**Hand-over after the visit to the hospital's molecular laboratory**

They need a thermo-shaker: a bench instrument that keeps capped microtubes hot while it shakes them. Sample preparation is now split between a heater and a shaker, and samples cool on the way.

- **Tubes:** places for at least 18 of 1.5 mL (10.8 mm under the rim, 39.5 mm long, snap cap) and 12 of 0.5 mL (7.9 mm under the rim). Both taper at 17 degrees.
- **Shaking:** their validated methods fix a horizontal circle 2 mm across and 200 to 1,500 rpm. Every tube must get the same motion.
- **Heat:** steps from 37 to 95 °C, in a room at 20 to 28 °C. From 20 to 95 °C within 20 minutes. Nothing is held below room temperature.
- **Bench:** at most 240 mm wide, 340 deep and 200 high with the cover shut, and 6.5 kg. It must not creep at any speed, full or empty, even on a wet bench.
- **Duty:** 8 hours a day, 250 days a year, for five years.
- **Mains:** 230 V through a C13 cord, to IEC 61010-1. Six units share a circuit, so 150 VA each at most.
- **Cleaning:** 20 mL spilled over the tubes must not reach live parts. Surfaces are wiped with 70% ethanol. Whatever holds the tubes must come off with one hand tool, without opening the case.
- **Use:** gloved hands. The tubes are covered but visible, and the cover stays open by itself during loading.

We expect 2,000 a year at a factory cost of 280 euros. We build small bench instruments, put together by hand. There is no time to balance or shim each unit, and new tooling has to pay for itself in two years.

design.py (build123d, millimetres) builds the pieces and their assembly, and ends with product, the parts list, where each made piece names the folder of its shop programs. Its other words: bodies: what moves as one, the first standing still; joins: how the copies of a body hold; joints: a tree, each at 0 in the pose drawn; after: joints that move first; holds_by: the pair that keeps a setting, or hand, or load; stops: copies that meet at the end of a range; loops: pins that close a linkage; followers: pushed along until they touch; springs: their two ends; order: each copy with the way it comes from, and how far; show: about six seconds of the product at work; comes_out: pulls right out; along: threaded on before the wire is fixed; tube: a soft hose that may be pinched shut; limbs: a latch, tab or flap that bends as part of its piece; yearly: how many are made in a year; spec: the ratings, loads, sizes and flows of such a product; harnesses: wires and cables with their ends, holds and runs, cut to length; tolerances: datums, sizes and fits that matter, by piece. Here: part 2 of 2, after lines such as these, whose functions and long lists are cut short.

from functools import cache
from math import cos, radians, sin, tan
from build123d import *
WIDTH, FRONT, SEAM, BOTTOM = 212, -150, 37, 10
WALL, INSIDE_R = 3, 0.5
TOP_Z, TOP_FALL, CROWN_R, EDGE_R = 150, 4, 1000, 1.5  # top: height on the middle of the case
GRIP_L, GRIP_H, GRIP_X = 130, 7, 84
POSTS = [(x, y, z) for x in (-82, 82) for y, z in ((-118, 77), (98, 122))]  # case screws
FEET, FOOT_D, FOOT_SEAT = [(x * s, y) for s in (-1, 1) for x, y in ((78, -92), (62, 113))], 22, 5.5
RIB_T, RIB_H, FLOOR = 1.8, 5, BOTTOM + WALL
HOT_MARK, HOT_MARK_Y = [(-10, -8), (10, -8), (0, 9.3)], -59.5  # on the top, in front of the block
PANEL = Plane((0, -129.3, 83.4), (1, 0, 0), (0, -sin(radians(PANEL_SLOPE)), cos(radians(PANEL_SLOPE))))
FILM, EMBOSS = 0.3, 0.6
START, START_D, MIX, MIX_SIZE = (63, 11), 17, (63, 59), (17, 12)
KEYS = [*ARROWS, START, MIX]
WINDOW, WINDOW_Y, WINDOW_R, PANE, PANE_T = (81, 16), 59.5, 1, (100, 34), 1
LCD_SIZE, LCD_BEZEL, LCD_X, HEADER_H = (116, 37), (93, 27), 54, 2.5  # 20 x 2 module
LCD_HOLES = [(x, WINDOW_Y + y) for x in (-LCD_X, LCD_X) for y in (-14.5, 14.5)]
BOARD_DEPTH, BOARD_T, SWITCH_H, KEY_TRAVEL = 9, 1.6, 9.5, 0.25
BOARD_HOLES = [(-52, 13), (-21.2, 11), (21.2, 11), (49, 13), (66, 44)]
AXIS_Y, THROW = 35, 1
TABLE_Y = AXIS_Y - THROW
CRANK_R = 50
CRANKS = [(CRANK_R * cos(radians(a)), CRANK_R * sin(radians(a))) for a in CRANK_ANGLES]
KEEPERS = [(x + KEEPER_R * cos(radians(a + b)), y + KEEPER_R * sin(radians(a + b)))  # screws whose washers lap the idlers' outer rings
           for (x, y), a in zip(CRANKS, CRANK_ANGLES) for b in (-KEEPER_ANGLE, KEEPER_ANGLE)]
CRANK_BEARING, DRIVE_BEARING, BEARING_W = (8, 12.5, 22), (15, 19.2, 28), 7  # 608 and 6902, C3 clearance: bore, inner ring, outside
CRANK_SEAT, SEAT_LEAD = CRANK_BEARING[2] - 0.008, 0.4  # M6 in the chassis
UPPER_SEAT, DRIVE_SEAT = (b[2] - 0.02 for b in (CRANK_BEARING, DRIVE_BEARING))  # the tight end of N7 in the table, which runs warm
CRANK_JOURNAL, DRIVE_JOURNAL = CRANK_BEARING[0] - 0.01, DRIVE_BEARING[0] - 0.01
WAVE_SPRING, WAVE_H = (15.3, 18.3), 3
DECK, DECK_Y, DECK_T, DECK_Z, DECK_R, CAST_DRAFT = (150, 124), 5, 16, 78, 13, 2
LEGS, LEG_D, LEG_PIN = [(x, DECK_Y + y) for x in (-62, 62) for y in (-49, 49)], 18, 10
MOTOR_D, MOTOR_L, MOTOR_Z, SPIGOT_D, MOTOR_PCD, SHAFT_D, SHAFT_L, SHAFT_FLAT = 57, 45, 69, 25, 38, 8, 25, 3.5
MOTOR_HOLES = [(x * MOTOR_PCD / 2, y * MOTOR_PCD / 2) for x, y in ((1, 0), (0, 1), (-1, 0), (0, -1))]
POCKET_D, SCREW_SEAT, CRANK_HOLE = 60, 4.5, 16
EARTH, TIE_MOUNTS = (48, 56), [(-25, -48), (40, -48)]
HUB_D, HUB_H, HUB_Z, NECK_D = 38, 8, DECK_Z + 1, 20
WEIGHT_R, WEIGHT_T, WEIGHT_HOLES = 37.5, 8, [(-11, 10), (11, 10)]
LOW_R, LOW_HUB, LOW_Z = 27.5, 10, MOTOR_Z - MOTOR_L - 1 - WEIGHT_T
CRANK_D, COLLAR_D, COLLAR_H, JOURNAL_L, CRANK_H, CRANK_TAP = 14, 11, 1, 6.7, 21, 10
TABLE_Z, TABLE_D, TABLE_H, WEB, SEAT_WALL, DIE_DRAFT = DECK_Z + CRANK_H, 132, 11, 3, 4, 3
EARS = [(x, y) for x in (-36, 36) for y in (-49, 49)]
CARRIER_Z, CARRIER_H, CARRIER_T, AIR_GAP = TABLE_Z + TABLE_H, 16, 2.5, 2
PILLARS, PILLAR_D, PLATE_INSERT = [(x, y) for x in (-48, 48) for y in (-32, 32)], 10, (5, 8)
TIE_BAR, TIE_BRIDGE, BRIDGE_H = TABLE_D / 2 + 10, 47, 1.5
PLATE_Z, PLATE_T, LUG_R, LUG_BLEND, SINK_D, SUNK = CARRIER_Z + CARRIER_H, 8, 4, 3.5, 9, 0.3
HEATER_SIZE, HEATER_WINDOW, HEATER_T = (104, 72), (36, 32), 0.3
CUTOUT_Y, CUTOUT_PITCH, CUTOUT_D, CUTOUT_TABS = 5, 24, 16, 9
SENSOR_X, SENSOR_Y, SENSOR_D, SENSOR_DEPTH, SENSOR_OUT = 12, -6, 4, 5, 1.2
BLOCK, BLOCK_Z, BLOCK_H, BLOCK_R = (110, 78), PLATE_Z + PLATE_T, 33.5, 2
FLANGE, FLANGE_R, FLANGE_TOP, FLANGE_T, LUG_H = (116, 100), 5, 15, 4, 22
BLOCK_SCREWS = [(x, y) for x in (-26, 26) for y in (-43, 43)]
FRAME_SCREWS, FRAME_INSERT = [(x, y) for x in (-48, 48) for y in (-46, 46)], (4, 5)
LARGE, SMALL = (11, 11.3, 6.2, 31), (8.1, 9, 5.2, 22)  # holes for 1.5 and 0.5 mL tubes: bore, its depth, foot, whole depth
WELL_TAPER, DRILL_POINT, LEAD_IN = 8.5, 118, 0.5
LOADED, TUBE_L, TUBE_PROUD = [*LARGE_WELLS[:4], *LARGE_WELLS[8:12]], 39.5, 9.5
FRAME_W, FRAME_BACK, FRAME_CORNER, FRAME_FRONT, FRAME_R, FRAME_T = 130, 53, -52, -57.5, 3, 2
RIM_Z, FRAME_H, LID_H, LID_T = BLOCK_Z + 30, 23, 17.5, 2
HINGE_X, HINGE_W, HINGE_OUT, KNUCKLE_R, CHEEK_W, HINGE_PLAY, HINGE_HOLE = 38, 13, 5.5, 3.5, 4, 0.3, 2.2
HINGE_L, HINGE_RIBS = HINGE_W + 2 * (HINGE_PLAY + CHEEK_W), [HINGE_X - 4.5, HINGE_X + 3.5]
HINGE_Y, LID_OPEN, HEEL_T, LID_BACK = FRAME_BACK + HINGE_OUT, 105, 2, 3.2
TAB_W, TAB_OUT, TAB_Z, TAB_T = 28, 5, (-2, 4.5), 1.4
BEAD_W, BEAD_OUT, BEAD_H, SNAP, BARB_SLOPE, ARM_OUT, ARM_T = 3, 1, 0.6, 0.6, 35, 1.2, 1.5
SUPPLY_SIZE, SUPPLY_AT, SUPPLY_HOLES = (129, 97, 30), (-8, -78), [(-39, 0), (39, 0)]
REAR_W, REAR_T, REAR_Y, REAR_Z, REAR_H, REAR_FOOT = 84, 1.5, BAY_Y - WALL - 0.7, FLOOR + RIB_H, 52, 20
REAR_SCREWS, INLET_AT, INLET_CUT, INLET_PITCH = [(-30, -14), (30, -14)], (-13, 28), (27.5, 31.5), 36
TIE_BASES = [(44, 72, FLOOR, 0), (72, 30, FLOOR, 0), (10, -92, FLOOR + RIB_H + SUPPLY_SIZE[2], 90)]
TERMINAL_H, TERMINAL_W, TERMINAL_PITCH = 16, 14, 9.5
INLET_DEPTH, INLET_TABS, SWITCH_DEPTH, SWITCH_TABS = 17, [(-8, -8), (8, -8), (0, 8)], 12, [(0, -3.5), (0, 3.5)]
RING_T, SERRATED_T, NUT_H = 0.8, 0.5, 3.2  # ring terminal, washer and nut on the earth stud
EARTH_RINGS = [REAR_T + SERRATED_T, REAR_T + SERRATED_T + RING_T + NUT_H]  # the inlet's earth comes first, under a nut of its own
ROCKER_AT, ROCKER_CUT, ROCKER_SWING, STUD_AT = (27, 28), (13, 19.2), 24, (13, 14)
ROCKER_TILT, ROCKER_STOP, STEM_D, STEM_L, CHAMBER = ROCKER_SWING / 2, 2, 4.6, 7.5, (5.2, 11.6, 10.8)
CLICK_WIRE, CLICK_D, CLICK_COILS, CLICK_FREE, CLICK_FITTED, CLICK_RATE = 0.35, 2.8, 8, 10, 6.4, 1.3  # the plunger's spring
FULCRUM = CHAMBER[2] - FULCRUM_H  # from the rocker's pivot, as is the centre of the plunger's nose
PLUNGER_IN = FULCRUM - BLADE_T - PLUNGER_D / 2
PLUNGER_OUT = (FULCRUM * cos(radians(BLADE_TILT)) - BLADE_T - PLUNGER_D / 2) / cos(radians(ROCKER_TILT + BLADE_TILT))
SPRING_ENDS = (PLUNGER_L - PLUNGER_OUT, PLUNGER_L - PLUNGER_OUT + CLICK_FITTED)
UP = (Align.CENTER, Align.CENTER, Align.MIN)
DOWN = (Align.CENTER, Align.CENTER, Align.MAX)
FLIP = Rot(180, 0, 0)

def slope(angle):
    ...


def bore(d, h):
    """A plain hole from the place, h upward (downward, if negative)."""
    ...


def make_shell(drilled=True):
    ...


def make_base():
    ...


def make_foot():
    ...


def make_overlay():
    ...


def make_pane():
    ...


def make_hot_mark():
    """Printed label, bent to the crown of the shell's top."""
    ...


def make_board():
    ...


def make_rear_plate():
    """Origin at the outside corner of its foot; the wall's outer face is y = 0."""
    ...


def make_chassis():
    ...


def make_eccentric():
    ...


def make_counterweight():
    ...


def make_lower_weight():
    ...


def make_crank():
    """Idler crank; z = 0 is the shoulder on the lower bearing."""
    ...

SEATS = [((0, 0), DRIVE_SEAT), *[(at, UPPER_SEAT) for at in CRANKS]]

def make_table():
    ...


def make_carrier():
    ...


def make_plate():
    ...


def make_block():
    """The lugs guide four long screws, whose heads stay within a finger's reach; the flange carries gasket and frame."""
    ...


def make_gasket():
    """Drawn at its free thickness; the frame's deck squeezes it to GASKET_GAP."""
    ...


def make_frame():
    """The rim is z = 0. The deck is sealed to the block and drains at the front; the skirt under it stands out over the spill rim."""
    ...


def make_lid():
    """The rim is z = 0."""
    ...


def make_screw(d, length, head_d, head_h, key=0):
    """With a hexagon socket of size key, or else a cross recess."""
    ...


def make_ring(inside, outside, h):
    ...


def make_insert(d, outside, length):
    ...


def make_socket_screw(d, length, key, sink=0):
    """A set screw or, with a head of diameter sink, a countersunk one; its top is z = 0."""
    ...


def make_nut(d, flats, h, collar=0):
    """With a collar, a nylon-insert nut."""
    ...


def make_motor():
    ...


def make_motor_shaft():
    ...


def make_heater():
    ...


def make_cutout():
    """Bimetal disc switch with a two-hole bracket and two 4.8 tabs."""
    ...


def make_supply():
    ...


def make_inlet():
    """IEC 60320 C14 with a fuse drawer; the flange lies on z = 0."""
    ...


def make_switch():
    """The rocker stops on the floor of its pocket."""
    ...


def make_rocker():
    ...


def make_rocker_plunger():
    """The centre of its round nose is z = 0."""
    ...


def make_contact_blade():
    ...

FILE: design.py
def make_display():
    """The front of its circuit board is z = 0."""
    with BuildPart() as display:
        Box(*LCD_SIZE, BOARD_T, align=DOWN)
        Box(*LCD_BEZEL, BOARD_DEPTH - PANE_T - 0.2, align=UP)
        with Locations(*[(x, y - WINDOW_Y) for x, y in LCD_HOLES]):
            bore(3.4, -BOARD_T)
        with Locations((-LCD_X, 0, -BOARD_T)):  # 2 x 8 pin header, 2.54 pitch
            Box(5.1, 20.3, HEADER_H, align=DOWN)
    return display.part


def make_key_switch():
    with BuildPart() as switch:
        Box(6, 6, 3.5, align=UP)
        with Locations((0, 0, 1.5 - KEY_TRAVEL)):
            bore(3.6, 4)
    return switch.part


def make_tie_mount():
    with BuildPart() as mount:
        with Locations((0, -2)):
            Box(10, 16, 2, align=UP)
        with Locations((0, -7, 2)):
            Box(10, 4, 4, align=UP)
            Box(5, 4, 2, align=UP, mode=Mode.SUBTRACT)
        bore(4.4, 2)
    return mount.part


def make_tie_base():
    with BuildPart() as pad:
        Box(13, 13, 1.5, align=UP)
        with Locations((0, 0, 1.5)):
            Box(4, 9, 3.5, align=UP)
            Box(4, 5, 2, align=UP, mode=Mode.SUBTRACT)
    return pad.part


def make_tube():
    """1.5 mL microtube with its cap shut; the top of its rim is z = 0."""
    shoulder = TUBE_PROUD + LARGE[1] + 0.1 / slope(WELL_TAPER)
    tip = 5.4 - (TUBE_L - shoulder) * slope(WELL_TAPER)
    with BuildPart() as tube:
        with BuildSketch(Plane.XZ) as section:
            Polygon((0, -TUBE_L), (tip, -TUBE_L), (5.4, -shoulder), (5.4, -1.2), (6.5, -1.2), (6.5, 0), (4.5, 0),
                    (4.5, -shoulder), (tip - 0.9, 1 - TUBE_L), (0, 1 - TUBE_L), align=None)
            fillet(section.vertices().sort_by_distance((tip, -TUBE_L, 0))[0], 2)
        revolve(axis=Axis.Z)
        with BuildSketch():
            Circle(6.3)
            with Locations((3, 0)):
                SlotOverall(11, 7)
        extrude(amount=1)
        with Locations((-7.5, 0, 1)):
            Box(3, 4, 2.2, align=DOWN)
    return tube.part


# ---- Assembly

def at(places, z, y=0, turn=Rot()):
    return [Pos(u, v + y, z) * turn for u, v in places]


def on_panel(places, z, turn=Rot()):
    return [PANEL.location * place for place in at(places, z, 0, turn)]


def on_rear(x, z, out=0):
    return Plane((x, REAR_Y + out, REAR_Z + z), (-1, 0, 0), (0, 1, 0)).location


def in_rocker(z):
    return on_rear(*ROCKER_AT) * Rot(-ROCKER_TILT, 0, 0) * Pos(0, 0, z)


if __name__ == "__main__":
    foot, crank, tube, tie_mount, tie_base, key_switch = make_foot(), make_crank(), make_tube(), make_tie_mount(), make_tie_base(), make_key_switch()
    plunger, washer, keeper, serrated = make_ring(0, 3.5, SWITCH_H - 1.5), make_ring(5.3, 15, 1.2), make_ring(4.3, 12, 1), make_ring(4.3, 8, SERRATED_T)
    cap_m2x25, lock_m2, lock_m3 = make_screw(2, 25, 3.8, 2, 1.5), make_nut(2, 4, 1.6, 0.6), make_nut(3, 5.5, 2.4, 1.6)
    inner, drive_inner = (make_ring(b[0], b[1], BEARING_W) for b in (CRANK_BEARING, DRIVE_BEARING))
    outer, drive_outer = (make_ring(b[1] + 0.2, b[2], BEARING_W) for b in (CRANK_BEARING, DRIVE_BEARING))
    case_screw, panel_screw = make_screw(3.5, 13, 6.6, 2.9), make_screw(2.9, 8, 5.5, 2.4)
    m3x6, m3x8, m3x10, m3x12, m3x16 = (make_screw(3, length, 5.6, 2.4) for length in (6, 8, 10, 12, 16))
    m4x8, m4x12 = (make_screw(4, length, 8, 3.1) for length in (8, 12))
    cap_m4x10, cap_m4x30, cap_m5x12 = make_screw(4, 10, 7, 4, 3), make_screw(4, 30, 7, 4, 3), make_screw(5, 12, 8.5, 5, 4)
    button_m4x16, button_m5x8, sunk_m4x16 = make_screw(4, 16, 7.6, 2.2, 2.5), make_screw(5, 8, 9.5, 2.75, 3), make_socket_screw(4, 16, 2.5, SINK_D)
    nut_m4, insert_m3, insert_m4 = make_nut(4, 7, NUT_H), make_insert(3, *FRAME_INSERT), make_insert(4, *PLATE_INSERT)
    crank_rings = at(CRANKS, DECK_Z - BEARING_W, AXIS_Y) + at(CRANKS, TABLE_Z, TABLE_Y)
    hinges = [Pos(s * HINGE_X, TABLE_Y + HINGE_Y, RIM_Z) * Rot(0, s * 90, 0) for s in (-1, 1)]
    keepers = at(KEEPERS, DECK_Z, AXIS_Y) + at(KEEPERS, TABLE_Z, TABLE_Y, FLIP)
    assembly = Compound(children=[
        Location() * make_base(),  # Base-1
        Location() * make_shell(),  # Shell-1
        *[p * foot for p in at(FEET, BOTTOM)],  # Foot
        *[p * case_screw for p in at(FEET, BOTTOM - FOOT_SEAT, 0, FLIP)],  # Foot screw
        *[Pos(x, y, z - WALL) * FLIP * case_screw for x, y, z in POSTS],  # Case screw
        PANEL.location * make_overlay(),  # Overlay-1
        PANEL.location * Pos(0, WINDOW_Y, -PANE_T) * make_pane(),  # Pane-1
        Pos(0, 0, TOP_Z) * Rot(-TOP_FALL, 0, 0) * Pos(0, HOT_MARK_Y, 0) * make_hot_mark(),  # Hot mark-1
        PANEL.location * Pos(0, WINDOW_Y, -BOARD_DEPTH) * make_display(),  # Display-1
        PANEL.location * Pos(0, 0, -BOARD_DEPTH - BOARD_T) * make_board(),  # Control board-1
        *[p * key_switch for p in on_panel(KEYS, -BOARD_DEPTH)],  # Key switch
        *[p * plunger for p in on_panel(KEYS, 1.5 - BOARD_DEPTH)],  # Key plunger
        *[p * panel_screw for p in on_panel(BOARD_HOLES + LCD_HOLES, -BOARD_DEPTH - BOARD_T, FLIP)],  # Panel screw
        Pos(*SUPPLY_AT, FLOOR + RIB_H) * make_supply(),  # Supply-1
        *[Pos(*SUPPLY_AT) * p * m3x12 for p in at(SUPPLY_HOLES, BOTTOM, 0, FLIP)],  # Supply screw
        *[Pos(x, y, z) * Rot(0, 0, turn) * tie_base for x, y, z, turn in TIE_BASES],  # Tie base
        Pos(0, REAR_Y, REAR_Z) * make_rear_plate(),  # Rear plate-1
        *[p * m3x16 for p in at(REAR_SCREWS, BOTTOM, REAR_Y, FLIP)],  # Rear screw
        *[p * lock_m3 for p in at(REAR_SCREWS, REAR_Z + REAR_T, REAR_Y)],  # Rear nut
        on_rear(*INLET_AT) * make_inlet(),  # Inlet-1
        *[on_rear(INLET_AT[0] + s * INLET_PITCH / 2, INLET_AT[1], 3) * m3x10 for s in (-1, 1)],  # Inlet screw
        *[on_rear(INLET_AT[0] + s * INLET_PITCH / 2, INLET_AT[1], -REAR_T) * FLIP * Rot(0, 0, 90) * lock_m3 for s in (-1, 1)],  # Inlet nut
        on_rear(*ROCKER_AT) * make_switch(),  # Mains switch-1
        in_rocker(0) * make_rocker(),  # Rocker-1
        in_rocker(-PLUNGER_OUT) * make_rocker_plunger(),  # Rocker plunger-1
        in_rocker(SPRING_ENDS[0]) * make_ring(CLICK_D - 2 * CLICK_WIRE, CLICK_D, CLICK_FITTED),  # Rocker spring-1
        on_rear(*ROCKER_AT, -FULCRUM) * make_contact_blade(),  # Contact blade-1
        on_rear(*STUD_AT) * FLIP * make_ring(0, 4, 12),  # Earth stud-1
        *[on_rear(*STUD_AT, -depth) * FLIP * serrated for depth in (REAR_T, EARTH_RINGS[1] + RING_T)],  # Earth washer
        *[on_rear(*STUD_AT, -depth - RING_T) * FLIP * nut_m4 for depth in (EARTH_RINGS[0], EARTH_RINGS[1] + SERRATED_T)],  # Earth nut
        Pos(0, AXIS_Y, DECK_Z) * make_chassis(),  # Chassis-1
        *[p * washer for p in at(LEGS, BOTTOM, AXIS_Y, FLIP)],  # Leg washer
        *[p * cap_m5x12 for p in at(LEGS, BOTTOM - 1.2, AXIS_Y, FLIP)],  # Leg screw
        Pos(EARTH[0], AXIS_Y + EARTH[1], DECK_Z + RING_T) * serrated,  # Earth washer-3
        Pos(EARTH[0], AXIS_Y + EARTH[1], DECK_Z + RING_T + SERRATED_T) * m4x8,  # Earth screw-1
        *[p * tie_mount for p in at(TIE_MOUNTS, DECK_Z, AXIS_Y)],  # Tie mount
        *[p * m4x8 for p in at(TIE_MOUNTS, DECK_Z + 2, AXIS_Y)],  # Mount screw
        Pos(0, AXIS_Y, MOTOR_Z) * make_motor(),  # Motor-1
        Pos(0, AXIS_Y, MOTOR_Z) * make_motor_shaft(),  # Motor shaft-1
        *[p * cap_m4x10 for p in at(MOTOR_HOLES, DECK_Z - SCREW_SEAT, AXIS_Y)],  # Motor screw
        Pos(0, AXIS_Y, HUB_Z) * make_eccentric(),  # Eccentric-1
        Pos(0, AXIS_Y - SHAFT_FLAT - 12, HUB_Z + HUB_H / 2) * Rot(90, 0, 0) * make_socket_screw(5, 12, 2.5),  # Set screw-1
        Pos(0, AXIS_Y, HUB_Z + HUB_H) * make_counterweight(),  # Counterweight-1
        *[p * button_m4x16 for p in at(WEIGHT_HOLES, HUB_Z + HUB_H + WEIGHT_T, AXIS_Y)],  # Weight screw
        Pos(0, AXIS_Y, LOW_Z) * make_lower_weight(),  # Lower weight-1
        Pos(0, AXIS_Y + SHAFT_FLAT + 6, LOW_Z + WEIGHT_T / 2) * Rot(-90, 0, 0) * make_socket_screw(4, 6, 2),  # Lower set screw-1
        *[p * crank for p in at(CRANKS, DECK_Z, AXIS_Y)],  # Crank
        *[p * inner for p in crank_rings],  # Crank inner ring
        *[p * outer for p in crank_rings],  # Crank outer ring
        *[p * button_m5x8 for p in at(CRANKS, DECK_Z - BEARING_W, AXIS_Y, FLIP) + at(CRANKS, TABLE_Z + BEARING_W, TABLE_Y)],  # Crank screw
        *[p * keeper for p in keepers],  # Keeper washer
        *[p * Pos(0, 0, 1) * m4x8 for p in keepers],  # Keeper screw
        Pos(0, TABLE_Y, TABLE_Z - WAVE_H) * make_ring(*WAVE_SPRING, WAVE_H),  # Wave spring-1
        Pos(0, TABLE_Y, TABLE_Z) * drive_inner,  # Drive inner ring-1
        Pos(0, TABLE_Y, TABLE_Z) * drive_outer,  # Drive outer ring-1
        Pos(0, TABLE_Y, TABLE_Z) * make_table(),  # Table-1
        Pos(0, TABLE_Y, CARRIER_Z) * make_carrier(),  # Carrier-1
        *[p * keeper for p in at(EARS, CARRIER_Z + CARRIER_T, TABLE_Y)],  # Carrier washer
        *[p * m4x12 for p in at(EARS, CARRIER_Z + CARRIER_T + 1, TABLE_Y)],  # Carrier screw
        *[p * insert_m4 for p in at(PILLARS, PLATE_Z, TABLE_Y)],  # Plate insert
        Pos(0, TABLE_Y, PLATE_Z) * make_plate(),  # Heating plate-1
        *[p * sunk_m4x16 for p in at(PILLARS, BLOCK_Z - SUNK, TABLE_Y)],  # Plate screw
        Pos(0, TABLE_Y, PLATE_Z) * make_heater(),  # Heating film-1
        Pos(0, TABLE_Y + CUTOUT_Y, PLATE_Z) * make_cutout(),  # Cut-out-1
        *[Pos(s * CUTOUT_PITCH / 2, TABLE_Y + CUTOUT_Y, PLATE_Z - 1) * FLIP * m3x6 for s in (-1, 1)],  # Cut-out screw
        Pos(SENSOR_X, TABLE_Y + SENSOR_Y, PLATE_Z - SENSOR_OUT) * make_ring(0, SENSOR_D - 0.2, SENSOR_DEPTH + 1),  # Sensor-1
        Pos(0, TABLE_Y, BLOCK_Z) * make_block(),  # Block-1
        *[p * cap_m4x30 for p in at(BLOCK_SCREWS, BLOCK_Z + LUG_H, TABLE_Y)],  # Block screw
        Pos(0, TABLE_Y, BLOCK_Z + FLANGE_TOP) * make_gasket(),  # Gasket-1
        Pos(0, TABLE_Y, RIM_Z) * make_frame(),  # Block frame-1
        *[p * insert_m3 for p in at(FRAME_SCREWS, BLOCK_Z + FLANGE_TOP, TABLE_Y, FLIP)],  # Frame insert
        *[p * m3x8 for p in at(FRAME_SCREWS, BLOCK_Z + FLANGE_TOP - FLANGE_T, TABLE_Y, FLIP)],  # Frame screw
        Pos(0, TABLE_Y, RIM_Z) * make_lid(),  # Lid-1
        *[p * Pos(0, 0, HINGE_L / 2) * cap_m2x25 for p in hinges],  # Hinge screw
        *[p * Pos(0, 0, -HINGE_L / 2) * FLIP * lock_m2 for p in hinges],  # Hinge nut
        *[p * tube for p in at(LOADED, BLOCK_Z + BLOCK_H + TUBE_PROUD, TABLE_Y, Rot(0, 0, 15))],  # Tube
    ])


# ---- Product

def copies(name, *numbers):
    """Names of copies: those with the given numbers, or the first so many."""
    return [f"{name}-{k}" for k in (numbers if len(numbers) > 1 else range(1, numbers[0] + 1))]


def made(folder, material, finish):
    return {"folder": folder, "material": material, "finish": finish}


def bought(name, finish, material, grams, **more):
    return {"bought": name, "finish": finish, "material": material, "grams": grams, **more}


def tapped(d, pitch, places, z0, z1):
    return [{"male": False, "d": d, "pitch": pitch, "from": [x, y, z0], "to": [x, y, z1]} for x, y in places]


def put(names, way, travel=40):
    return {"put": [names] if isinstance(names, str) else names, "from": list(way), "travel": travel}


def act(name, joint, grip, place, by, curve, hold="Base-1", source="worked"):
    move = {"joint": joint, "from": curve[0][0], "to": curve[-1][0]}
    return {"act": name, **move, "grip": grip, "at": list(place), "hold": hold, "by": by, "curve": curve, "source": source}


def end(copy, by, place, out, **more):
    return {"on": copy, "by": by, "at": list(place), "out": out, **more}


def socket(ref):
    return {"board": "Control board-1", "ref": ref}


def spade(copy, centre, depth, tab):
    return end(copy, "spade 4.8", (on_rear(*centre, -depth) * Pos(tab)).position, BEFORE)


def terminal(k):
    """The supply's screw k, counted from the back: L, N, earth, two minus, two plus."""
    return end("Supply-1", "fork", (SUPPLY_AT[0] + (SUPPLY_SIZE[0] - TERMINAL_W) / 2, SUPPLY_AT[1] + (4 - k) * TERMINAL_PITCH, FLOOR + RIB_H + TERMINAL_H), RIGHT, row=ABOVE)


def mount_tie(k):
    x, y = TIE_MOUNTS[k - 1]
    return {"tie": f"Tie mount-{k}", "at": [x, AXIS_Y + y - 7, DECK_Z + 8.5], "along": RIGHT}


def base_tie(k):
    x, y, z, turn = TIE_BASES[k - 1]
    return {"tie": f"Tie base-{k}", "at": [x, y, z + 7.7], "along": RIGHT if turn else BEFORE}


ABOVE, BELOW, BEHIND, BEFORE, RIGHT, LEFT = (0, 0, 1), (0, 0, -1), (0, 1, 0), (0, -1, 0), (1, 0, 0), (-1, 0, 0)
OUTSIDE, INSIDE = tuple(PANEL.z_dir), tuple(-PANEL.z_dir)
MOTOR = "brushless DC motor 57 mm, 24 V 20 W, double shaft, front ball bearing 608 fixed by circlips, with built-in driver and tacho"
KEY_SWITCH = "tact switch 6 x 6 x 9.5, 1.6 N"
MAINS_SWITCH = f"snap-in rocker switch 250 V 10 A, 4 N, with its compression spring: wire {CLICK_WIRE}, {CLICK_COILS} active coils, free length {CLICK_FREE}, {CLICK_RATE} N/mm"
CLICK_PAIR = ["Rocker plunger-1", "Contact blade-1"]
PE_WIRE = "0.75 mm2 green-yellow"
LCD_PINS = {1: "GND", 2: "+5V", 3: "V0", 4: "RS", 5: "GND", 6: "E", 11: "D4", 12: "D5", 13: "D6", 14: "D7", 15: "LIGHT", 16: "GND"}  # HD44780, four-bit bus
ARM_ROOT, UNDONE = FRAME_T + 0.2 - TAB_W / 2, 4320
TUBE_TOP = [LOADED[0][0], TABLE_Y + LOADED[0][1], BLOCK_Z + BLOCK_H + TUBE_PROUD]
TAB_TIP, SNAP_PAIR = (0, TABLE_Y + FRAME_FRONT - TAB_OUT, RIM_Z + 1), [["Lid-1", "Block frame-1"]]

product = {
    "name": "Thermo-shaker with 1.5/0.5 mL block",
    "yearly": 2000,
    "spec": {
        "size": [212, 300, 181.5], "grams": 5770, "volts": 230, "watts": 125, "rpm": 1500, "range_c": [25, 100], "hot": {"Heating film-1": 110},
        "mates": [["Block-1", "tube 1.5 hole"], ["Block-1", "tube 0.5 hole"]], "wetted": ["Tube-1"], "meets": ["water", "ethanol"],
        "loads": [{"joint": "lid", "newtons": 30}, {"on": "Inlet-1", "newtons": 100, "way": BEFORE, "at": list(on_rear(*INLET_AT, 3).position)}],
        "acts": [
            {"act": "lift", "mate": "bench", "grip": "Base-1", "at": [GRIP_X + 8, 0, BOTTOM + GRIP_H], "by": ["weight"], "curve": [[0, 0], [1, 57], [50, 57]], "source": "worked"},
            {"act": "plug in", "mate": "C13 plug", "hold": "Shell-1", "at": list(on_rear(*INLET_AT, 3).position), "by": ["the plug's contact springs"],
             "curve": [[0, 0], [3, 12], [6, 25], [17, 25]], "source": "usual value"},
            act("switch on", "mains", "Rocker-1", (on_rear(*ROCKER_AT, 5) * Pos(0, -6)).position, ["Rocker spring-1", CLICK_PAIR],
                [[0, 4], [8, 2.9], [12, 0.9], [16, -0.7], [23.5, -1.3], [ROCKER_SWING, 0]]),
            act("open lid", "lid", "Lid-1", TAB_TIP, SNAP_PAIR, [[0, 0.2], [0.2, 8], [1, 0.2], [90, 0], [LID_OPEN, -0.05]], "Block frame-1"),
            act("tube into hole", "tube", "Tube-1", TUBE_TOP, ["weight"], [[35, -0.01], [0, -0.01]]),
            act("shut lid", "lid", "Lid-1", TAB_TIP, SNAP_PAIR, [[LID_OPEN, 0.05], [90, 0], [1.5, -0.2], [0.5, 4], [0, 0]], "Block frame-1"),
            act("key press", "key 9", "Key plunger-9", PANEL.from_local_coords((*START, EMBOSS + FILM)), ["the switch's snap dome", "the overlay's embossed dome"],
                [[0, 0.6], [0.15, 3.5], [0.2, 2.8], [KEY_TRAVEL, 4.3]]),
            act("tube from hole", "tube", "Tube-1", TUBE_TOP, ["weight"], [[0, 0.01], [35, 0.01]]),
            act("undo block screw", "screw 1", "Block screw-1", (BLOCK_SCREWS[0][0], TABLE_Y + BLOCK_SCREWS[0][1], BLOCK_Z + LUG_H + 4),
                [["Block screw-1", "Block-1"], "preload, set with a 3 mm key"], [[0, 1000], [30, 20], [UNDONE, 10]], source="usual value"),
            act("lift block off", "module", "Block frame-1", (FRAME_W / 2, TABLE_Y, RIM_Z - 5), ["weight"], [[0, 8], [30, 8]]),
        ],
    },
    "pieces": {
        "Base": made("base", "ABS V0", "#747c80 plastic"),
        "Shell": made("shell", "ABS V0", "#f1f1ef plastic"),
        "Foot": made("foot", "rubber NR", "black rubber"),
        "Overlay": made("overlay", "PC", "#d9dbe4 plastic"),
        "Pane": made("pane", "PC", "clear"),
        "Control board": made("control_board", "FR4", "green"),
        "Rear plate": made("rear_plate", "galvanised steel DX51D", "zinc steel"),
        "Chassis": made("chassis", "cast iron", "dark grey paint"),
        "Eccentric": made("eccentric", "free-cutting steel 11SMnPb30", "blackened steel"),
        "Counterweight": made("counterweight", "mild steel S235", "zinc steel"),
        "Lower weight": made("lower_weight", "mild steel S235", "blackened steel"),
        "Crank": made("crank", "free-cutting steel 11SMnPb30", "blackened steel"),
        "Table": made("table", "aluminium A380", "aluminium"),
        "Carrier": made("carrier", "PBT-GF30 V0", "black plastic"),
        "Heating plate": made("heating_plate", "aluminium 6061-T6", "aluminium"),
        "Block": made("block", "aluminium 6061-T6", "#eceded anodised aluminium"),
        "Gasket": made("gasket", "silicone", "#d8d8d4 rubber"),  # closed-cell sponge sheet
        "Block frame": made("block_frame", "PC", "#f1f1ef plastic"),
        "Lid": made("lid", "PC", "clear"),
        "Hot mark": bought("self-adhesive warning label, hot surface, ISO 7010 W017, side 20 with rounded corners, ethanol-proof", "#f5c400 plastic", "PC", 0.1),
        "Display": bought("LCD module 20 x 2 with blue LED backlight and 2 x 8 pin header, 5 V 0.2 W", "#2456c8 plastic", "glass", 50),
        "Key switch": bought(KEY_SWITCH, "black plastic", "PA6", 0.3),
        "Key plunger": bought(KEY_SWITCH, "black plastic", "PA6", 0.1),
        "Supply": bought("enclosed switch-mode power supply 230 V to 24 V 108 W, power factor corrected", "aluminium", "aluminium", 340, threads=tapped(3, 0.5, SUPPLY_HOLES, 0, 5)),
        "Inlet": bought("IEC 60320 C14 mains inlet with fuse 5 x 20 mm 2.5 A", "black plastic", "PA6", 15),
        "Mains switch": bought(MAINS_SWITCH, "black plastic", "PA6", 4),
        "Rocker": bought(MAINS_SWITCH, "black plastic", "PA6", 1),
        "Rocker plunger": bought(MAINS_SWITCH, "white plastic", "PA6", 0.04),
        "Rocker spring": bought(MAINS_SWITCH, "steel", "spring steel", 0.06),
        "Contact blade": bought(MAINS_SWITCH, "brass", "brass", 0.25),
        "Motor": bought(MOTOR, "black paint", "steel", 480, threads=tapped(4, 0.7, MOTOR_HOLES, 0, -8)),
        "Motor shaft": bought(MOTOR, "steel", "steel", 30),
        "Wave spring": bought("wave spring 15.3 x 18.3, five turns of strip 0.4, free height 5.5, 96 N at 3", "steel", "spring steel", 1.2),
        "Heating film": bought("polyimide heating foil 24 V 80 W, for 200 C", "#b9772a plastic", "polyimide", 4),
        "Cut-out": bought("bimetal thermal cut-out 120 C 10 A", "black plastic", "bakelite", 6),
        "Sensor": bought("NTC thermistor probe 10k", "steel", "stainless steel", 0.4),
        "Tie mount": bought("screw-on cable tie mount", "white plastic", "PA6", 1),
        "Tie base": bought("self-adhesive cable tie base 13 x 13", "white plastic", "PA6", 0.5),
        "Block screw": {"bought": "ISO4762 M4x30", "finish": "stainless steel"},
        "Hinge screw": {"bought": "ISO4762 M2x25", "finish": "stainless steel"},
        **dict.fromkeys(["Keeper washer", "Carrier washer"], bought("large washer 4.3 x 12 x 1, ISO 7093", "zinc steel", "steel", 0.8)),
        "Leg washer": bought("large washer 5.3 x 15 x 1.2, ISO 7093", "zinc steel", "steel", 1.5),
        "Earth washer": bought("serrated lock washer 4.3 x 8, DIN 6798", "zinc steel", "steel", 0.2),
        "Tube": bought("microtube 1.5 mL with snap cap", "#eef0f4 plastic", "PP", 1, prop=True),
        **{name: {"bought": standard} for standard, names in {
            "BEARING 608": ["Crank inner ring", "Crank outer ring"], "BEARING 6902": ["Drive inner ring", "Drive outer ring"],
            "TAPPING 3.5x13": ["Case screw", "Foot screw"], "TAPPING 2.9x8": ["Panel screw"],
            "ISO7045 M3x10": ["Inlet screw"], "ISO7045 M3x16": ["Rear screw"], "ISO10511 M3": ["Inlet nut", "Rear nut"], "ISO10511 M2": ["Hinge nut"],
            "INSERT M3x5": ["Frame insert"], "INSERT M4x8": ["Plate insert"], "STUD M4x12": ["Earth stud"], "ISO4032 M4": ["Earth nut"], "ISO7045 M4x8": ["Earth screw"],
            **{f"{size} with locking patch": names for size, names in {
                "ISO7045 M3x6": ["Cut-out screw"], "ISO7045 M3x8": ["Frame screw"], "ISO7045 M3x12": ["Supply screw"], "ISO7045 M4x8": ["Keeper screw", "Mount screw"],
                "ISO7045 M4x12": ["Carrier screw"], "ISO4762 M4x10": ["Motor screw"], "ISO10642 M4x16": ["Plate screw"], "ISO4762 M5x12": ["Leg screw"],
                "ISO7380 M4x16": ["Weight screw"], "ISO7380 M5x8": ["Crank screw"], "ISO4026 M5x12": ["Set screw"], "ISO4026 M4x6": ["Lower set screw"]}.items()},
        }.items() for name in names},
    },
    "tolerances": {
        "Chassis": {"datums": [[0, -25, MOTOR_Z - DECK_Z], [SPIGOT_D / 2, 0, -4], [CRANK_SEAT / 2, CRANK_R, -4]],
                    "features": [{"at": [x + CRANK_SEAT / 2, y, -4], "size": [-0.009, 0.004], "position": 0.03} for x, y in CRANKS]},
        "Table": {"datums": [[0, -30, TABLE_H], [DRIVE_SEAT / 2, 0, 4], [UPPER_SEAT / 2, CRANK_R, 4]],
                  "features": [{"at": [x + d / 2, y, 4], "size": [-0.008, 0.005], "position": 0.03} for (x, y), d in SEATS]},
        "Crank": {"datums": [[0, 5, 0], [CRANK_JOURNAL / 2, 0, -4]], "features": [{"at": [CRANK_JOURNAL / 2, -THROW, CRANK_H + 4], "position": 0.04}]},
        "Eccentric": {"datums": [[0, 10, 0], [SHAFT_D / 2, 0, 10]], "features": [{"at": [DRIVE_JOURNAL / 2, -THROW, TABLE_Z - HUB_Z], "position": 0.04}]},
    },
    "bodies": {
        "case": ["Base-1"],
        "rotor": ["Motor shaft-1", "Eccentric-1", "Set screw-1", "Counterweight-1", *copies("Weight screw", 2), "Wave spring-1", "Drive inner ring-1",
                  "Lower weight-1", "Lower set screw-1"],
        **{f"crank {k}": [f"Crank-{k}", *copies("Crank inner ring", k, k + 3), *copies("Crank screw", k, k + 3)] for k in (1, 2, 3)},
        "table": ["Table-1", "Drive outer ring-1", *copies("Crank outer ring", 4, 5, 6), *copies("Keeper washer", 12)[6:], *copies("Keeper screw", 12)[6:],
                  "Carrier-1", *copies("Carrier washer", 4), *copies("Carrier screw", 4), *copies("Plate insert", 4), "Heating plate-1",
                  *copies("Plate screw", 4), "Heating film-1", "Cut-out-1", *copies("Cut-out screw", 2), "Sensor-1"],
        "module": ["Block-1", "Gasket-1", "Block frame-1", *copies("Frame insert", 4), *copies("Frame screw", 4),
                   *copies("Hinge screw", 2), *copies("Hinge nut", 2), *copies("Tube", 8)[1:]],
        **{f"block screw {k}": [f"Block screw-{k}"] for k in (1, 2, 3, 4)},
        "lid": ["Lid-1"], "tube": ["Tube-1"], "rocker": ["Rocker-1", "Rocker spring-1"], "rocker plunger": ["Rocker plunger-1"],
        **{f"key {k}": [f"Key plunger-{k}"] for k in range(1, 11)},
    },
    "joins": [
        ["Overlay-1", "Shell-1", "glue"], ["Hot mark-1", "Shell-1", "glue"], ["Pane-1", "Shell-1", "glue"],
        *[[switch, "Control board-1", "solder"] for switch in copies("Key switch", 10)],
        ["Tie base-1", "Base-1", "glue"], ["Tie base-2", "Base-1", "glue"], ["Tie base-3", "Supply-1", "glue"],
        ["Mains switch-1", "Rear plate-1", "snap"], ["Earth stud-1", "Rear plate-1", "press"],
        *[[f"Crank outer ring-{k + 1}", "Chassis-1" if k < 3 else "Table-1", "press"] for k in range(6)],
        ["Drive outer ring-1", "Table-1", "press"],
        *[[insert, "Carrier-1", "press"] for insert in copies("Plate insert", 4)], *[[insert, "Block frame-1", "press"] for insert in copies("Frame insert", 4)],
        ["Heating film-1", "Heating plate-1", "glue"], ["Sensor-1", "Heating plate-1", "glue"],  # heat-cured epoxy
        *[[tube, "Block-1", "rests"] for tube in copies("Tube", 8)[1:]],
    ],
    "joints": [
        {"name": "motor", "type": "hinge", "on": "case", "moves": "rotor", "at": [0, AXIS_Y, MOTOR_Z], "axis": ABOVE},
        {"name": "orbit", "type": "hinge", "on": "rotor", "moves": "table", "at": [0, TABLE_Y, TABLE_Z + BEARING_W / 2], "axis": ABOVE},
        *[{"name": f"idler {k}", "type": "hinge", "on": "case", "moves": f"crank {k}", "at": [x, AXIS_Y + y, DECK_Z - BEARING_W / 2], "axis": ABOVE}
          for k, (x, y) in enumerate(CRANKS, 1)],
        *[{"name": f"screw {k}", "type": "screw", "on": "table", "moves": f"block screw {k}", "at": [x, TABLE_Y + y, BLOCK_Z], "axis": ABOVE,
           "pitch": 0.7, "range": [0, UNDONE], "comes_out": True, "after": {"lid": LID_OPEN}} for k, (x, y) in enumerate(BLOCK_SCREWS, 1)],
        # the module has no guide: it is lifted off by hand with its four loose screws
        {"name": "module", "type": "slide", "on": "table", "moves": "module", "at": [0, TABLE_Y, BLOCK_Z], "axis": ABOVE, "range": [0, 30], "comes_out": True,
         "holds_by": "hand", "after": {"lid": LID_OPEN, **{f"screw {k}": UNDONE for k in (1, 2, 3, 4)}}},
        {"name": "lid", "type": "hinge", "on": "module", "moves": "lid", "at": [0, TABLE_Y + HINGE_Y, RIM_Z], "axis": [-1, 0, 0], "range": [0, LID_OPEN],
         "holds_by": ["Lid-1", "Block frame-1"]},
        {"name": "tube", "type": "slide", "on": "module", "moves": "tube", "at": TUBE_TOP, "axis": ABOVE, "range": [0, 35], "comes_out": True, "after": {"lid": LID_OPEN}},
        {"name": "mains", "type": "hinge", "on": "case", "moves": "rocker", "at": on_rear(*ROCKER_AT).position, "axis": [-1, 0, 0], "range": [0, ROCKER_SWING],
         "holds_by": CLICK_PAIR},
        {"name": "click", "type": "slide", "on": "rocker", "moves": "rocker plunger", "at": in_rocker(-STEM_L).position, "axis": tuple(in_rocker(0).z_axis.direction),
         "range": [0, PLUNGER_OUT - PLUNGER_IN]},
        *[{"name": f"key {k}", "type": "slide", "on": "case", "moves": f"key {k}", "at": place.position, "axis": INSIDE, "range": [0, KEY_TRAVEL]}
          for k, place in enumerate(on_panel(KEYS, 2 - BOARD_DEPTH), 1)],
    ],
    "loops": [{"between": ["table", f"crank {k}"], "at": [x, TABLE_Y + y, TABLE_Z + BEARING_W / 2], "axis": ABOVE} for k, (x, y) in enumerate(CRANKS, 1)],
    "stops": [{"joint": "lid", "at": angle, "between": ["Lid-1", "Block frame-1"]} for angle in (0, LID_OPEN)]
             + [{"joint": "mains", "at": angle, "between": ["Rocker-1", "Mains switch-1"]} for angle in (0, ROCKER_SWING)],
    "limbs": [{"name": "snap", "of": "Lid-1", "box": [[ARM_ROOT, FRAME_FRONT - ARM_OUT - ARM_T - 0.5, TAB_Z[0] - 1], [BEAD_W, FRAME_FRONT - 0.2, TAB_Z[1] + 1]],
               "at": [ARM_ROOT, TABLE_Y + FRAME_FRONT - ARM_OUT - ARM_T / 2, RIM_Z], "axis": BELOW, "range": [0, 3.5]}],
    "followers": [{"joint": "snap", "between": ["snap", "Block frame-1"], "toward": -1}, {"joint": "click", "between": CLICK_PAIR, "toward": -1}],
    "springs": [{"copy": "Rocker spring-1", "from": ["rocker plunger", in_rocker(SPRING_ENDS[0]).position], "to": ["rocker", in_rocker(SPRING_ENDS[1]).position]}],
    "harnesses": [
        {"name": "Live link", "after": "Earth nut-2", "ends": {
            "fuse": spade("Inlet-1", INLET_AT, INLET_DEPTH, INLET_TABS[0]), "switch": spade("Mains switch-1", ROCKER_AT, SWITCH_DEPTH, SWITCH_TABS[1])},
         "runs": [["fuse", 55, "switch"]], "wires": [["L", "fuse.1", "switch.1", "0.75 mm2 brown", 1]]},
        {"name": "Earth", "after": "Earth washer-1", "ends": {
            "inlet": spade("Inlet-1", INLET_AT, INLET_DEPTH, INLET_TABS[2]),
            "stud": end("Earth stud-1", "ring M4", on_rear(*STUD_AT, -EARTH_RINGS[0]).position, ABOVE, row=BEFORE)},
         "runs": [["inlet", 70, "stud"]], "wires": [["PE", "inlet.1", "stud.1", PE_WIRE, 0]]},
        {"name": "Mains", "after": "Tie base-3", "ends": {
            "switch": spade("Mains switch-1", ROCKER_AT, SWITCH_DEPTH, SWITCH_TABS[0]), "inlet": spade("Inlet-1", INLET_AT, INLET_DEPTH, INLET_TABS[1]),
            "stud": end("Earth stud-1", "ring M4", on_rear(*STUD_AT, -EARTH_RINGS[1]).position, RIGHT, row=BEFORE, after="Earth nut-1"),
            "chassis": end("Chassis-1", "ring M4", (EARTH[0], AXIS_Y + EARTH[1], DECK_Z), BEHIND, row=ABOVE, after="Leg screw-4"),
            "L": terminal(1), "N": terminal(2), "PE": terminal(3)},
         "holds": {"back": base_tie(1), "front": base_tie(2)},
         "runs": [["switch", 50, "back"], ["inlet", 85, "back"], ["stud", 80, "back"], ["stud", 85, "chassis"],
                  ["back", 54, "front"], ["front", 95, "L"], ["front", 105, "N"], ["front", 120, "PE"]],
         "wires": [["L switched", "switch.1", "L.1", "0.75 mm2 brown", 1], ["N", "inlet.1", "N.1", "0.75 mm2 blue", 1],
                   ["PE", "stud.1", "PE.1", PE_WIRE, 0], ["PE", "stud.1", "chassis.1", PE_WIRE, 0]]},
        # the leads to the board have slack loops over the supply, so that the shell can lie on its left side beside the base
        {"name": "24 V", "after": "Tie base-3", "ends": {"minus": terminal(5), "plus": terminal(6), "board": socket("J1")},
         "holds": {"lid": base_tie(3)}, "runs": [["minus", 85, "lid"], ["plus", 85, "lid"], ["lid", 200, [-40, -100, 53], [-80, -82, 53], [-82, -42, 58], [-66, -52, 72], "board"]],
         "wires": [["+24V", "plus.1", "board.1", "AWG18 red", 4.2], ["GND", "minus.1", "board.2", "AWG18 black", 4.2]]},
        {"name": "Motor", "after": "Mount screw-2", "ends": {
            "motor": end("Motor-1", "lead", (0, AXIS_Y - MOTOR_D / 2, MOTOR_Z - MOTOR_L + 8), BEFORE, row=RIGHT, pitch=1.5), "board": socket("J4")},
         "holds": {"mount": mount_tie(2)},
         "runs": [["motor", 95, [12, -26, 62], "mount"],
                  {"via": ["mount", 250, [80, -35, 88], [80, -80, 78], [45, -80, 62], [18, -58, 58], [36, -45, 66], "board"], "cover": "braid"}],
         "wires": [[net, f"motor.{k}", f"board.{k}", f"AWG24 {colour}", amps] for k, (net, colour, amps) in enumerate(
             [("MOTOR", "red", 0.9), ("GND", "black", 0.9), ("SPEED", "blue", 0.01), ("TACHO", "yellow", 0.01), ("RUN", "white", 0.01)], 1)]},
        {"name": "Heater link", "after": "Cut-out screw-2", "ends": {
            "cut-out": end("Cut-out-1", "spade 4.8", (0, TABLE_Y + CUTOUT_Y + CUTOUT_D / 2, PLATE_Z - CUTOUT_TABS), BEHIND),
            "film": end("Heating film-1", "lead", (-28, TABLE_Y + 10, PLATE_Z - HEATER_T), BELOW)},
         "runs": [["cut-out", 50, "film"]], "wires": [["HOT", "cut-out.1", "film.1", "AWG20 red silicone", 3.3]]},

        {"name": "Table", "after": "Carrier screw-4", "ends": {
            "cut-out": end("Cut-out-1", "spade 4.8", (0, TABLE_Y + CUTOUT_Y - CUTOUT_D / 2, PLATE_Z - CUTOUT_TABS), BEFORE, after="Cut-out screw-2"),
            "film": end("Heating film-1", "lead", (-22, TABLE_Y - 12, PLATE_Z - HEATER_T), BELOW, after="Cut-out screw-2"),
            "sensor": end("Sensor-1", "lead", (SENSOR_X, TABLE_Y + SENSOR_Y, PLATE_Z - SENSOR_OUT), BELOW, row=RIGHT, pitch=1.2, after="Cut-out screw-2"),
            "power": socket("J2"), "signal": socket("J3")},
         "holds": {"bridge": {"tie": "Carrier-1", "at": [0, TABLE_Y - TIE_BRIDGE, CARRIER_Z + CARRIER_T + BRIDGE_H + 2], "along": BEFORE},
                   "tongue": {"tie": "Carrier-1", "at": [0, TABLE_Y - TIE_BAR + 5, CARRIER_Z + CARRIER_T + 2], "along": BEFORE}, "mount": mount_tie(1)},
         "runs": [["cut-out", 32, "bridge"], ["film", 50, "bridge"], ["sensor", 54, "bridge"], ["bridge", 25, "tongue"],
                  {"via": ["tongue", 100, [3, -58, 102], [-1, -36, 88], "mount"], "cover": "braid"},
                  ["mount", 200, [-62, -28, 82], [-58, -45, 58], [-30, -62, 54], [-22, -42, 60], [-42, -48, 70], "power"],
                  ["mount", 200, [-55, -22, 88], [-72, -42, 76], [-48, -76, 62], [-12, -68, 58], [-6, -46, 64], [-22, -54, 70], "signal"]],
         "wires": [["+24V", "power.1", "cut-out.1", "AWG20 red silicone", 3.3], ["HEATER", "power.3", "film.1", "AWG20 black silicone", 3.3],
                   ["NTC", "signal.1", "sensor.1", "AWG26 white PTFE", 0.01], ["GND", "signal.2", "sensor.2", "AWG26 white PTFE", 0.01]]},
        {"name": "Display", "after": "Panel screw-9", "ends": {
            "board": socket("J5"),
            "display": end("Display-1", "Dupont 2x8", PANEL.from_local_coords((-LCD_X, WINDOW_Y, -BOARD_DEPTH - BOARD_T - HEADER_H)), INSIDE, row=tuple(PANEL.y_dir))},
         "runs": [["board", 90, "display"]],
         "wires": [[net, f"board.{k}", f"display.{pin}", "AWG26 grey", 0.04] for k, (pin, net) in enumerate(LCD_PINS.items(), 1)]},
    ],
    "order": [
        {"group": "rotor", "steps": [{"put": ["Eccentric-1"]}, put("Counterweight-1", ABOVE), put(copies("Weight screw", 2), ABOVE)]},
        # the idlers' outer rings are pressed in flush, here and in the chassis, so that the keepers bear on them
        {"group": "table", "steps": [
            {"put": ["Table-1"]}, put(["Drive inner ring-1", "Drive outer ring-1"], BELOW),
            *[put([f"Crank inner ring-{k}", f"Crank outer ring-{k}"], BELOW) for k in (4, 5, 6)],
            put(copies("Keeper washer", 12)[6:], BELOW), put(copies("Keeper screw", 12)[6:], BELOW)]},
        {"group": "carrier", "steps": [{"put": ["Carrier-1"]}, put(copies("Plate insert", 4), ABOVE)]},
        {"group": "heater", "steps": [
            {"put": ["Heating plate-1"]}, put("Heating film-1", BELOW), put("Sensor-1", BELOW), put("Cut-out-1", BELOW), put(copies("Cut-out screw", 2), BELOW),
            put("@carrier", BELOW), put(copies("Plate screw", 4), ABOVE)]},
        {"group": "drive", "steps": [
            {"put": ["Chassis-1"]}, *[put([f"Crank inner ring-{k}", f"Crank outer ring-{k}"], ABOVE) for k in (1, 2, 3)],
            put(copies("Keeper washer", 6), ABOVE), put(copies("Keeper screw", 6), ABOVE),
            put(["Motor-1", "Motor shaft-1"], BELOW, 90), put(copies("Motor screw", 4), ABOVE), put("Lower weight-1", BELOW), put("Lower set screw-1", BEHIND, 80),
            put(copies("Crank", 3), ABOVE), put(copies("Crank screw", 3), BELOW, 70), put(copies("Tie mount", 2), ABOVE), put(copies("Mount screw", 2), ABOVE),
            # the rotor is set on a feeler gauge under its hub; the table is held down on the wave spring while the end screws go in
            put("@rotor", ABOVE), put("Set screw-1", BEFORE, 80), put("Wave spring-1", ABOVE),
            put("@table", ABOVE), put(copies("Crank screw", 4, 5, 6), ABOVE),
            put("@heater", ABOVE), put(copies("Carrier washer", 4), ABOVE), put(copies("Carrier screw", 4), ABOVE)]},
        {"group": "rear", "steps": [
            {"put": ["Rear plate-1"]}, put("Earth stud-1", BEHIND), put("Inlet-1", BEHIND), put(copies("Inlet screw", 2), BEHIND), put(copies("Inlet nut", 2), BEFORE),
            put(["Mains switch-1", "Rocker-1", "Rocker spring-1", *CLICK_PAIR], BEHIND),
            *[put(f"Earth {part}-{k}", BEFORE) for k in (1, 2) for part in ("washer", "nut")]]},
        {"group": "board", "steps": [{"put": ["Control board-1"]}, *[put([f"Key switch-{k}", f"Key plunger-{k}"], OUTSIDE, 20) for k in range(1, 11)]]},
        {"group": "shell", "steps": [
            {"put": ["Shell-1"]}, put("Pane-1", OUTSIDE), put("Overlay-1", OUTSIDE), put("Hot mark-1", ABOVE), put("Display-1", INSIDE, 150), put("@board", INSIDE, 150),
            put(copies("Panel screw", 9), INSIDE, 150)]},
        {"group": "frame", "steps": [{"put": ["Block frame-1"]}, put(copies("Frame insert", 4), BELOW)]},
        {"group": "module", "steps": [{"put": ["Block-1"]}, put("Gasket-1", ABOVE), put("@frame", ABOVE), put(copies("Frame screw", 4), BELOW)]},
        {"put": ["Base-1"]}, put(copies("Foot", 4), BELOW), put(copies("Foot screw", 4), BELOW),
        put("@rear", ABOVE, 110), put(copies("Rear screw", 2), BELOW), {"put": copies("Rear nut", 2), "path": [[0, 0, 8], [0, -40, 0]]},
        put("Supply-1", ABOVE, 110), put(copies("Supply screw", 2), BELOW), put(copies("Tie base", 3), ABOVE),
        put("@drive", ABOVE, 110), put(copies("Leg washer", 4), BELOW), put(copies("Leg screw", 4), BELOW),
        put("Earth washer-3", ABOVE, 70), put("Earth screw-1", ABOVE, 70),
        put("@shell", ABOVE, 110), put(copies("Case screw", 4), BELOW, 130),
        put("@module", ABOVE), put(copies("Block screw", 4), ABOVE, 50), put(copies("Tube", 8), ABOVE),
        {"put": ["Lid-1"], "path": [[0, -0.6, 0], [0, 0, 40]]}, put("Hinge screw-1", LEFT), put("Hinge screw-2", RIGHT),
        put("Hinge nut-1", RIGHT, 15), put("Hinge nut-2", LEFT, 15),
    ],
    "show": [
        {"move": {"lid": LID_OPEN}, "seconds": 1}, {"move": {"tube": 35}, "seconds": 0.6}, {"move": {"tube": 0}, "seconds": 0.6}, {"move": {"lid": 0}, "seconds": 1},
        {"light": True, "seconds": 0.4}, {"move": {"motor": 2880}, "seconds": 3, "steady": True},
    ],
}
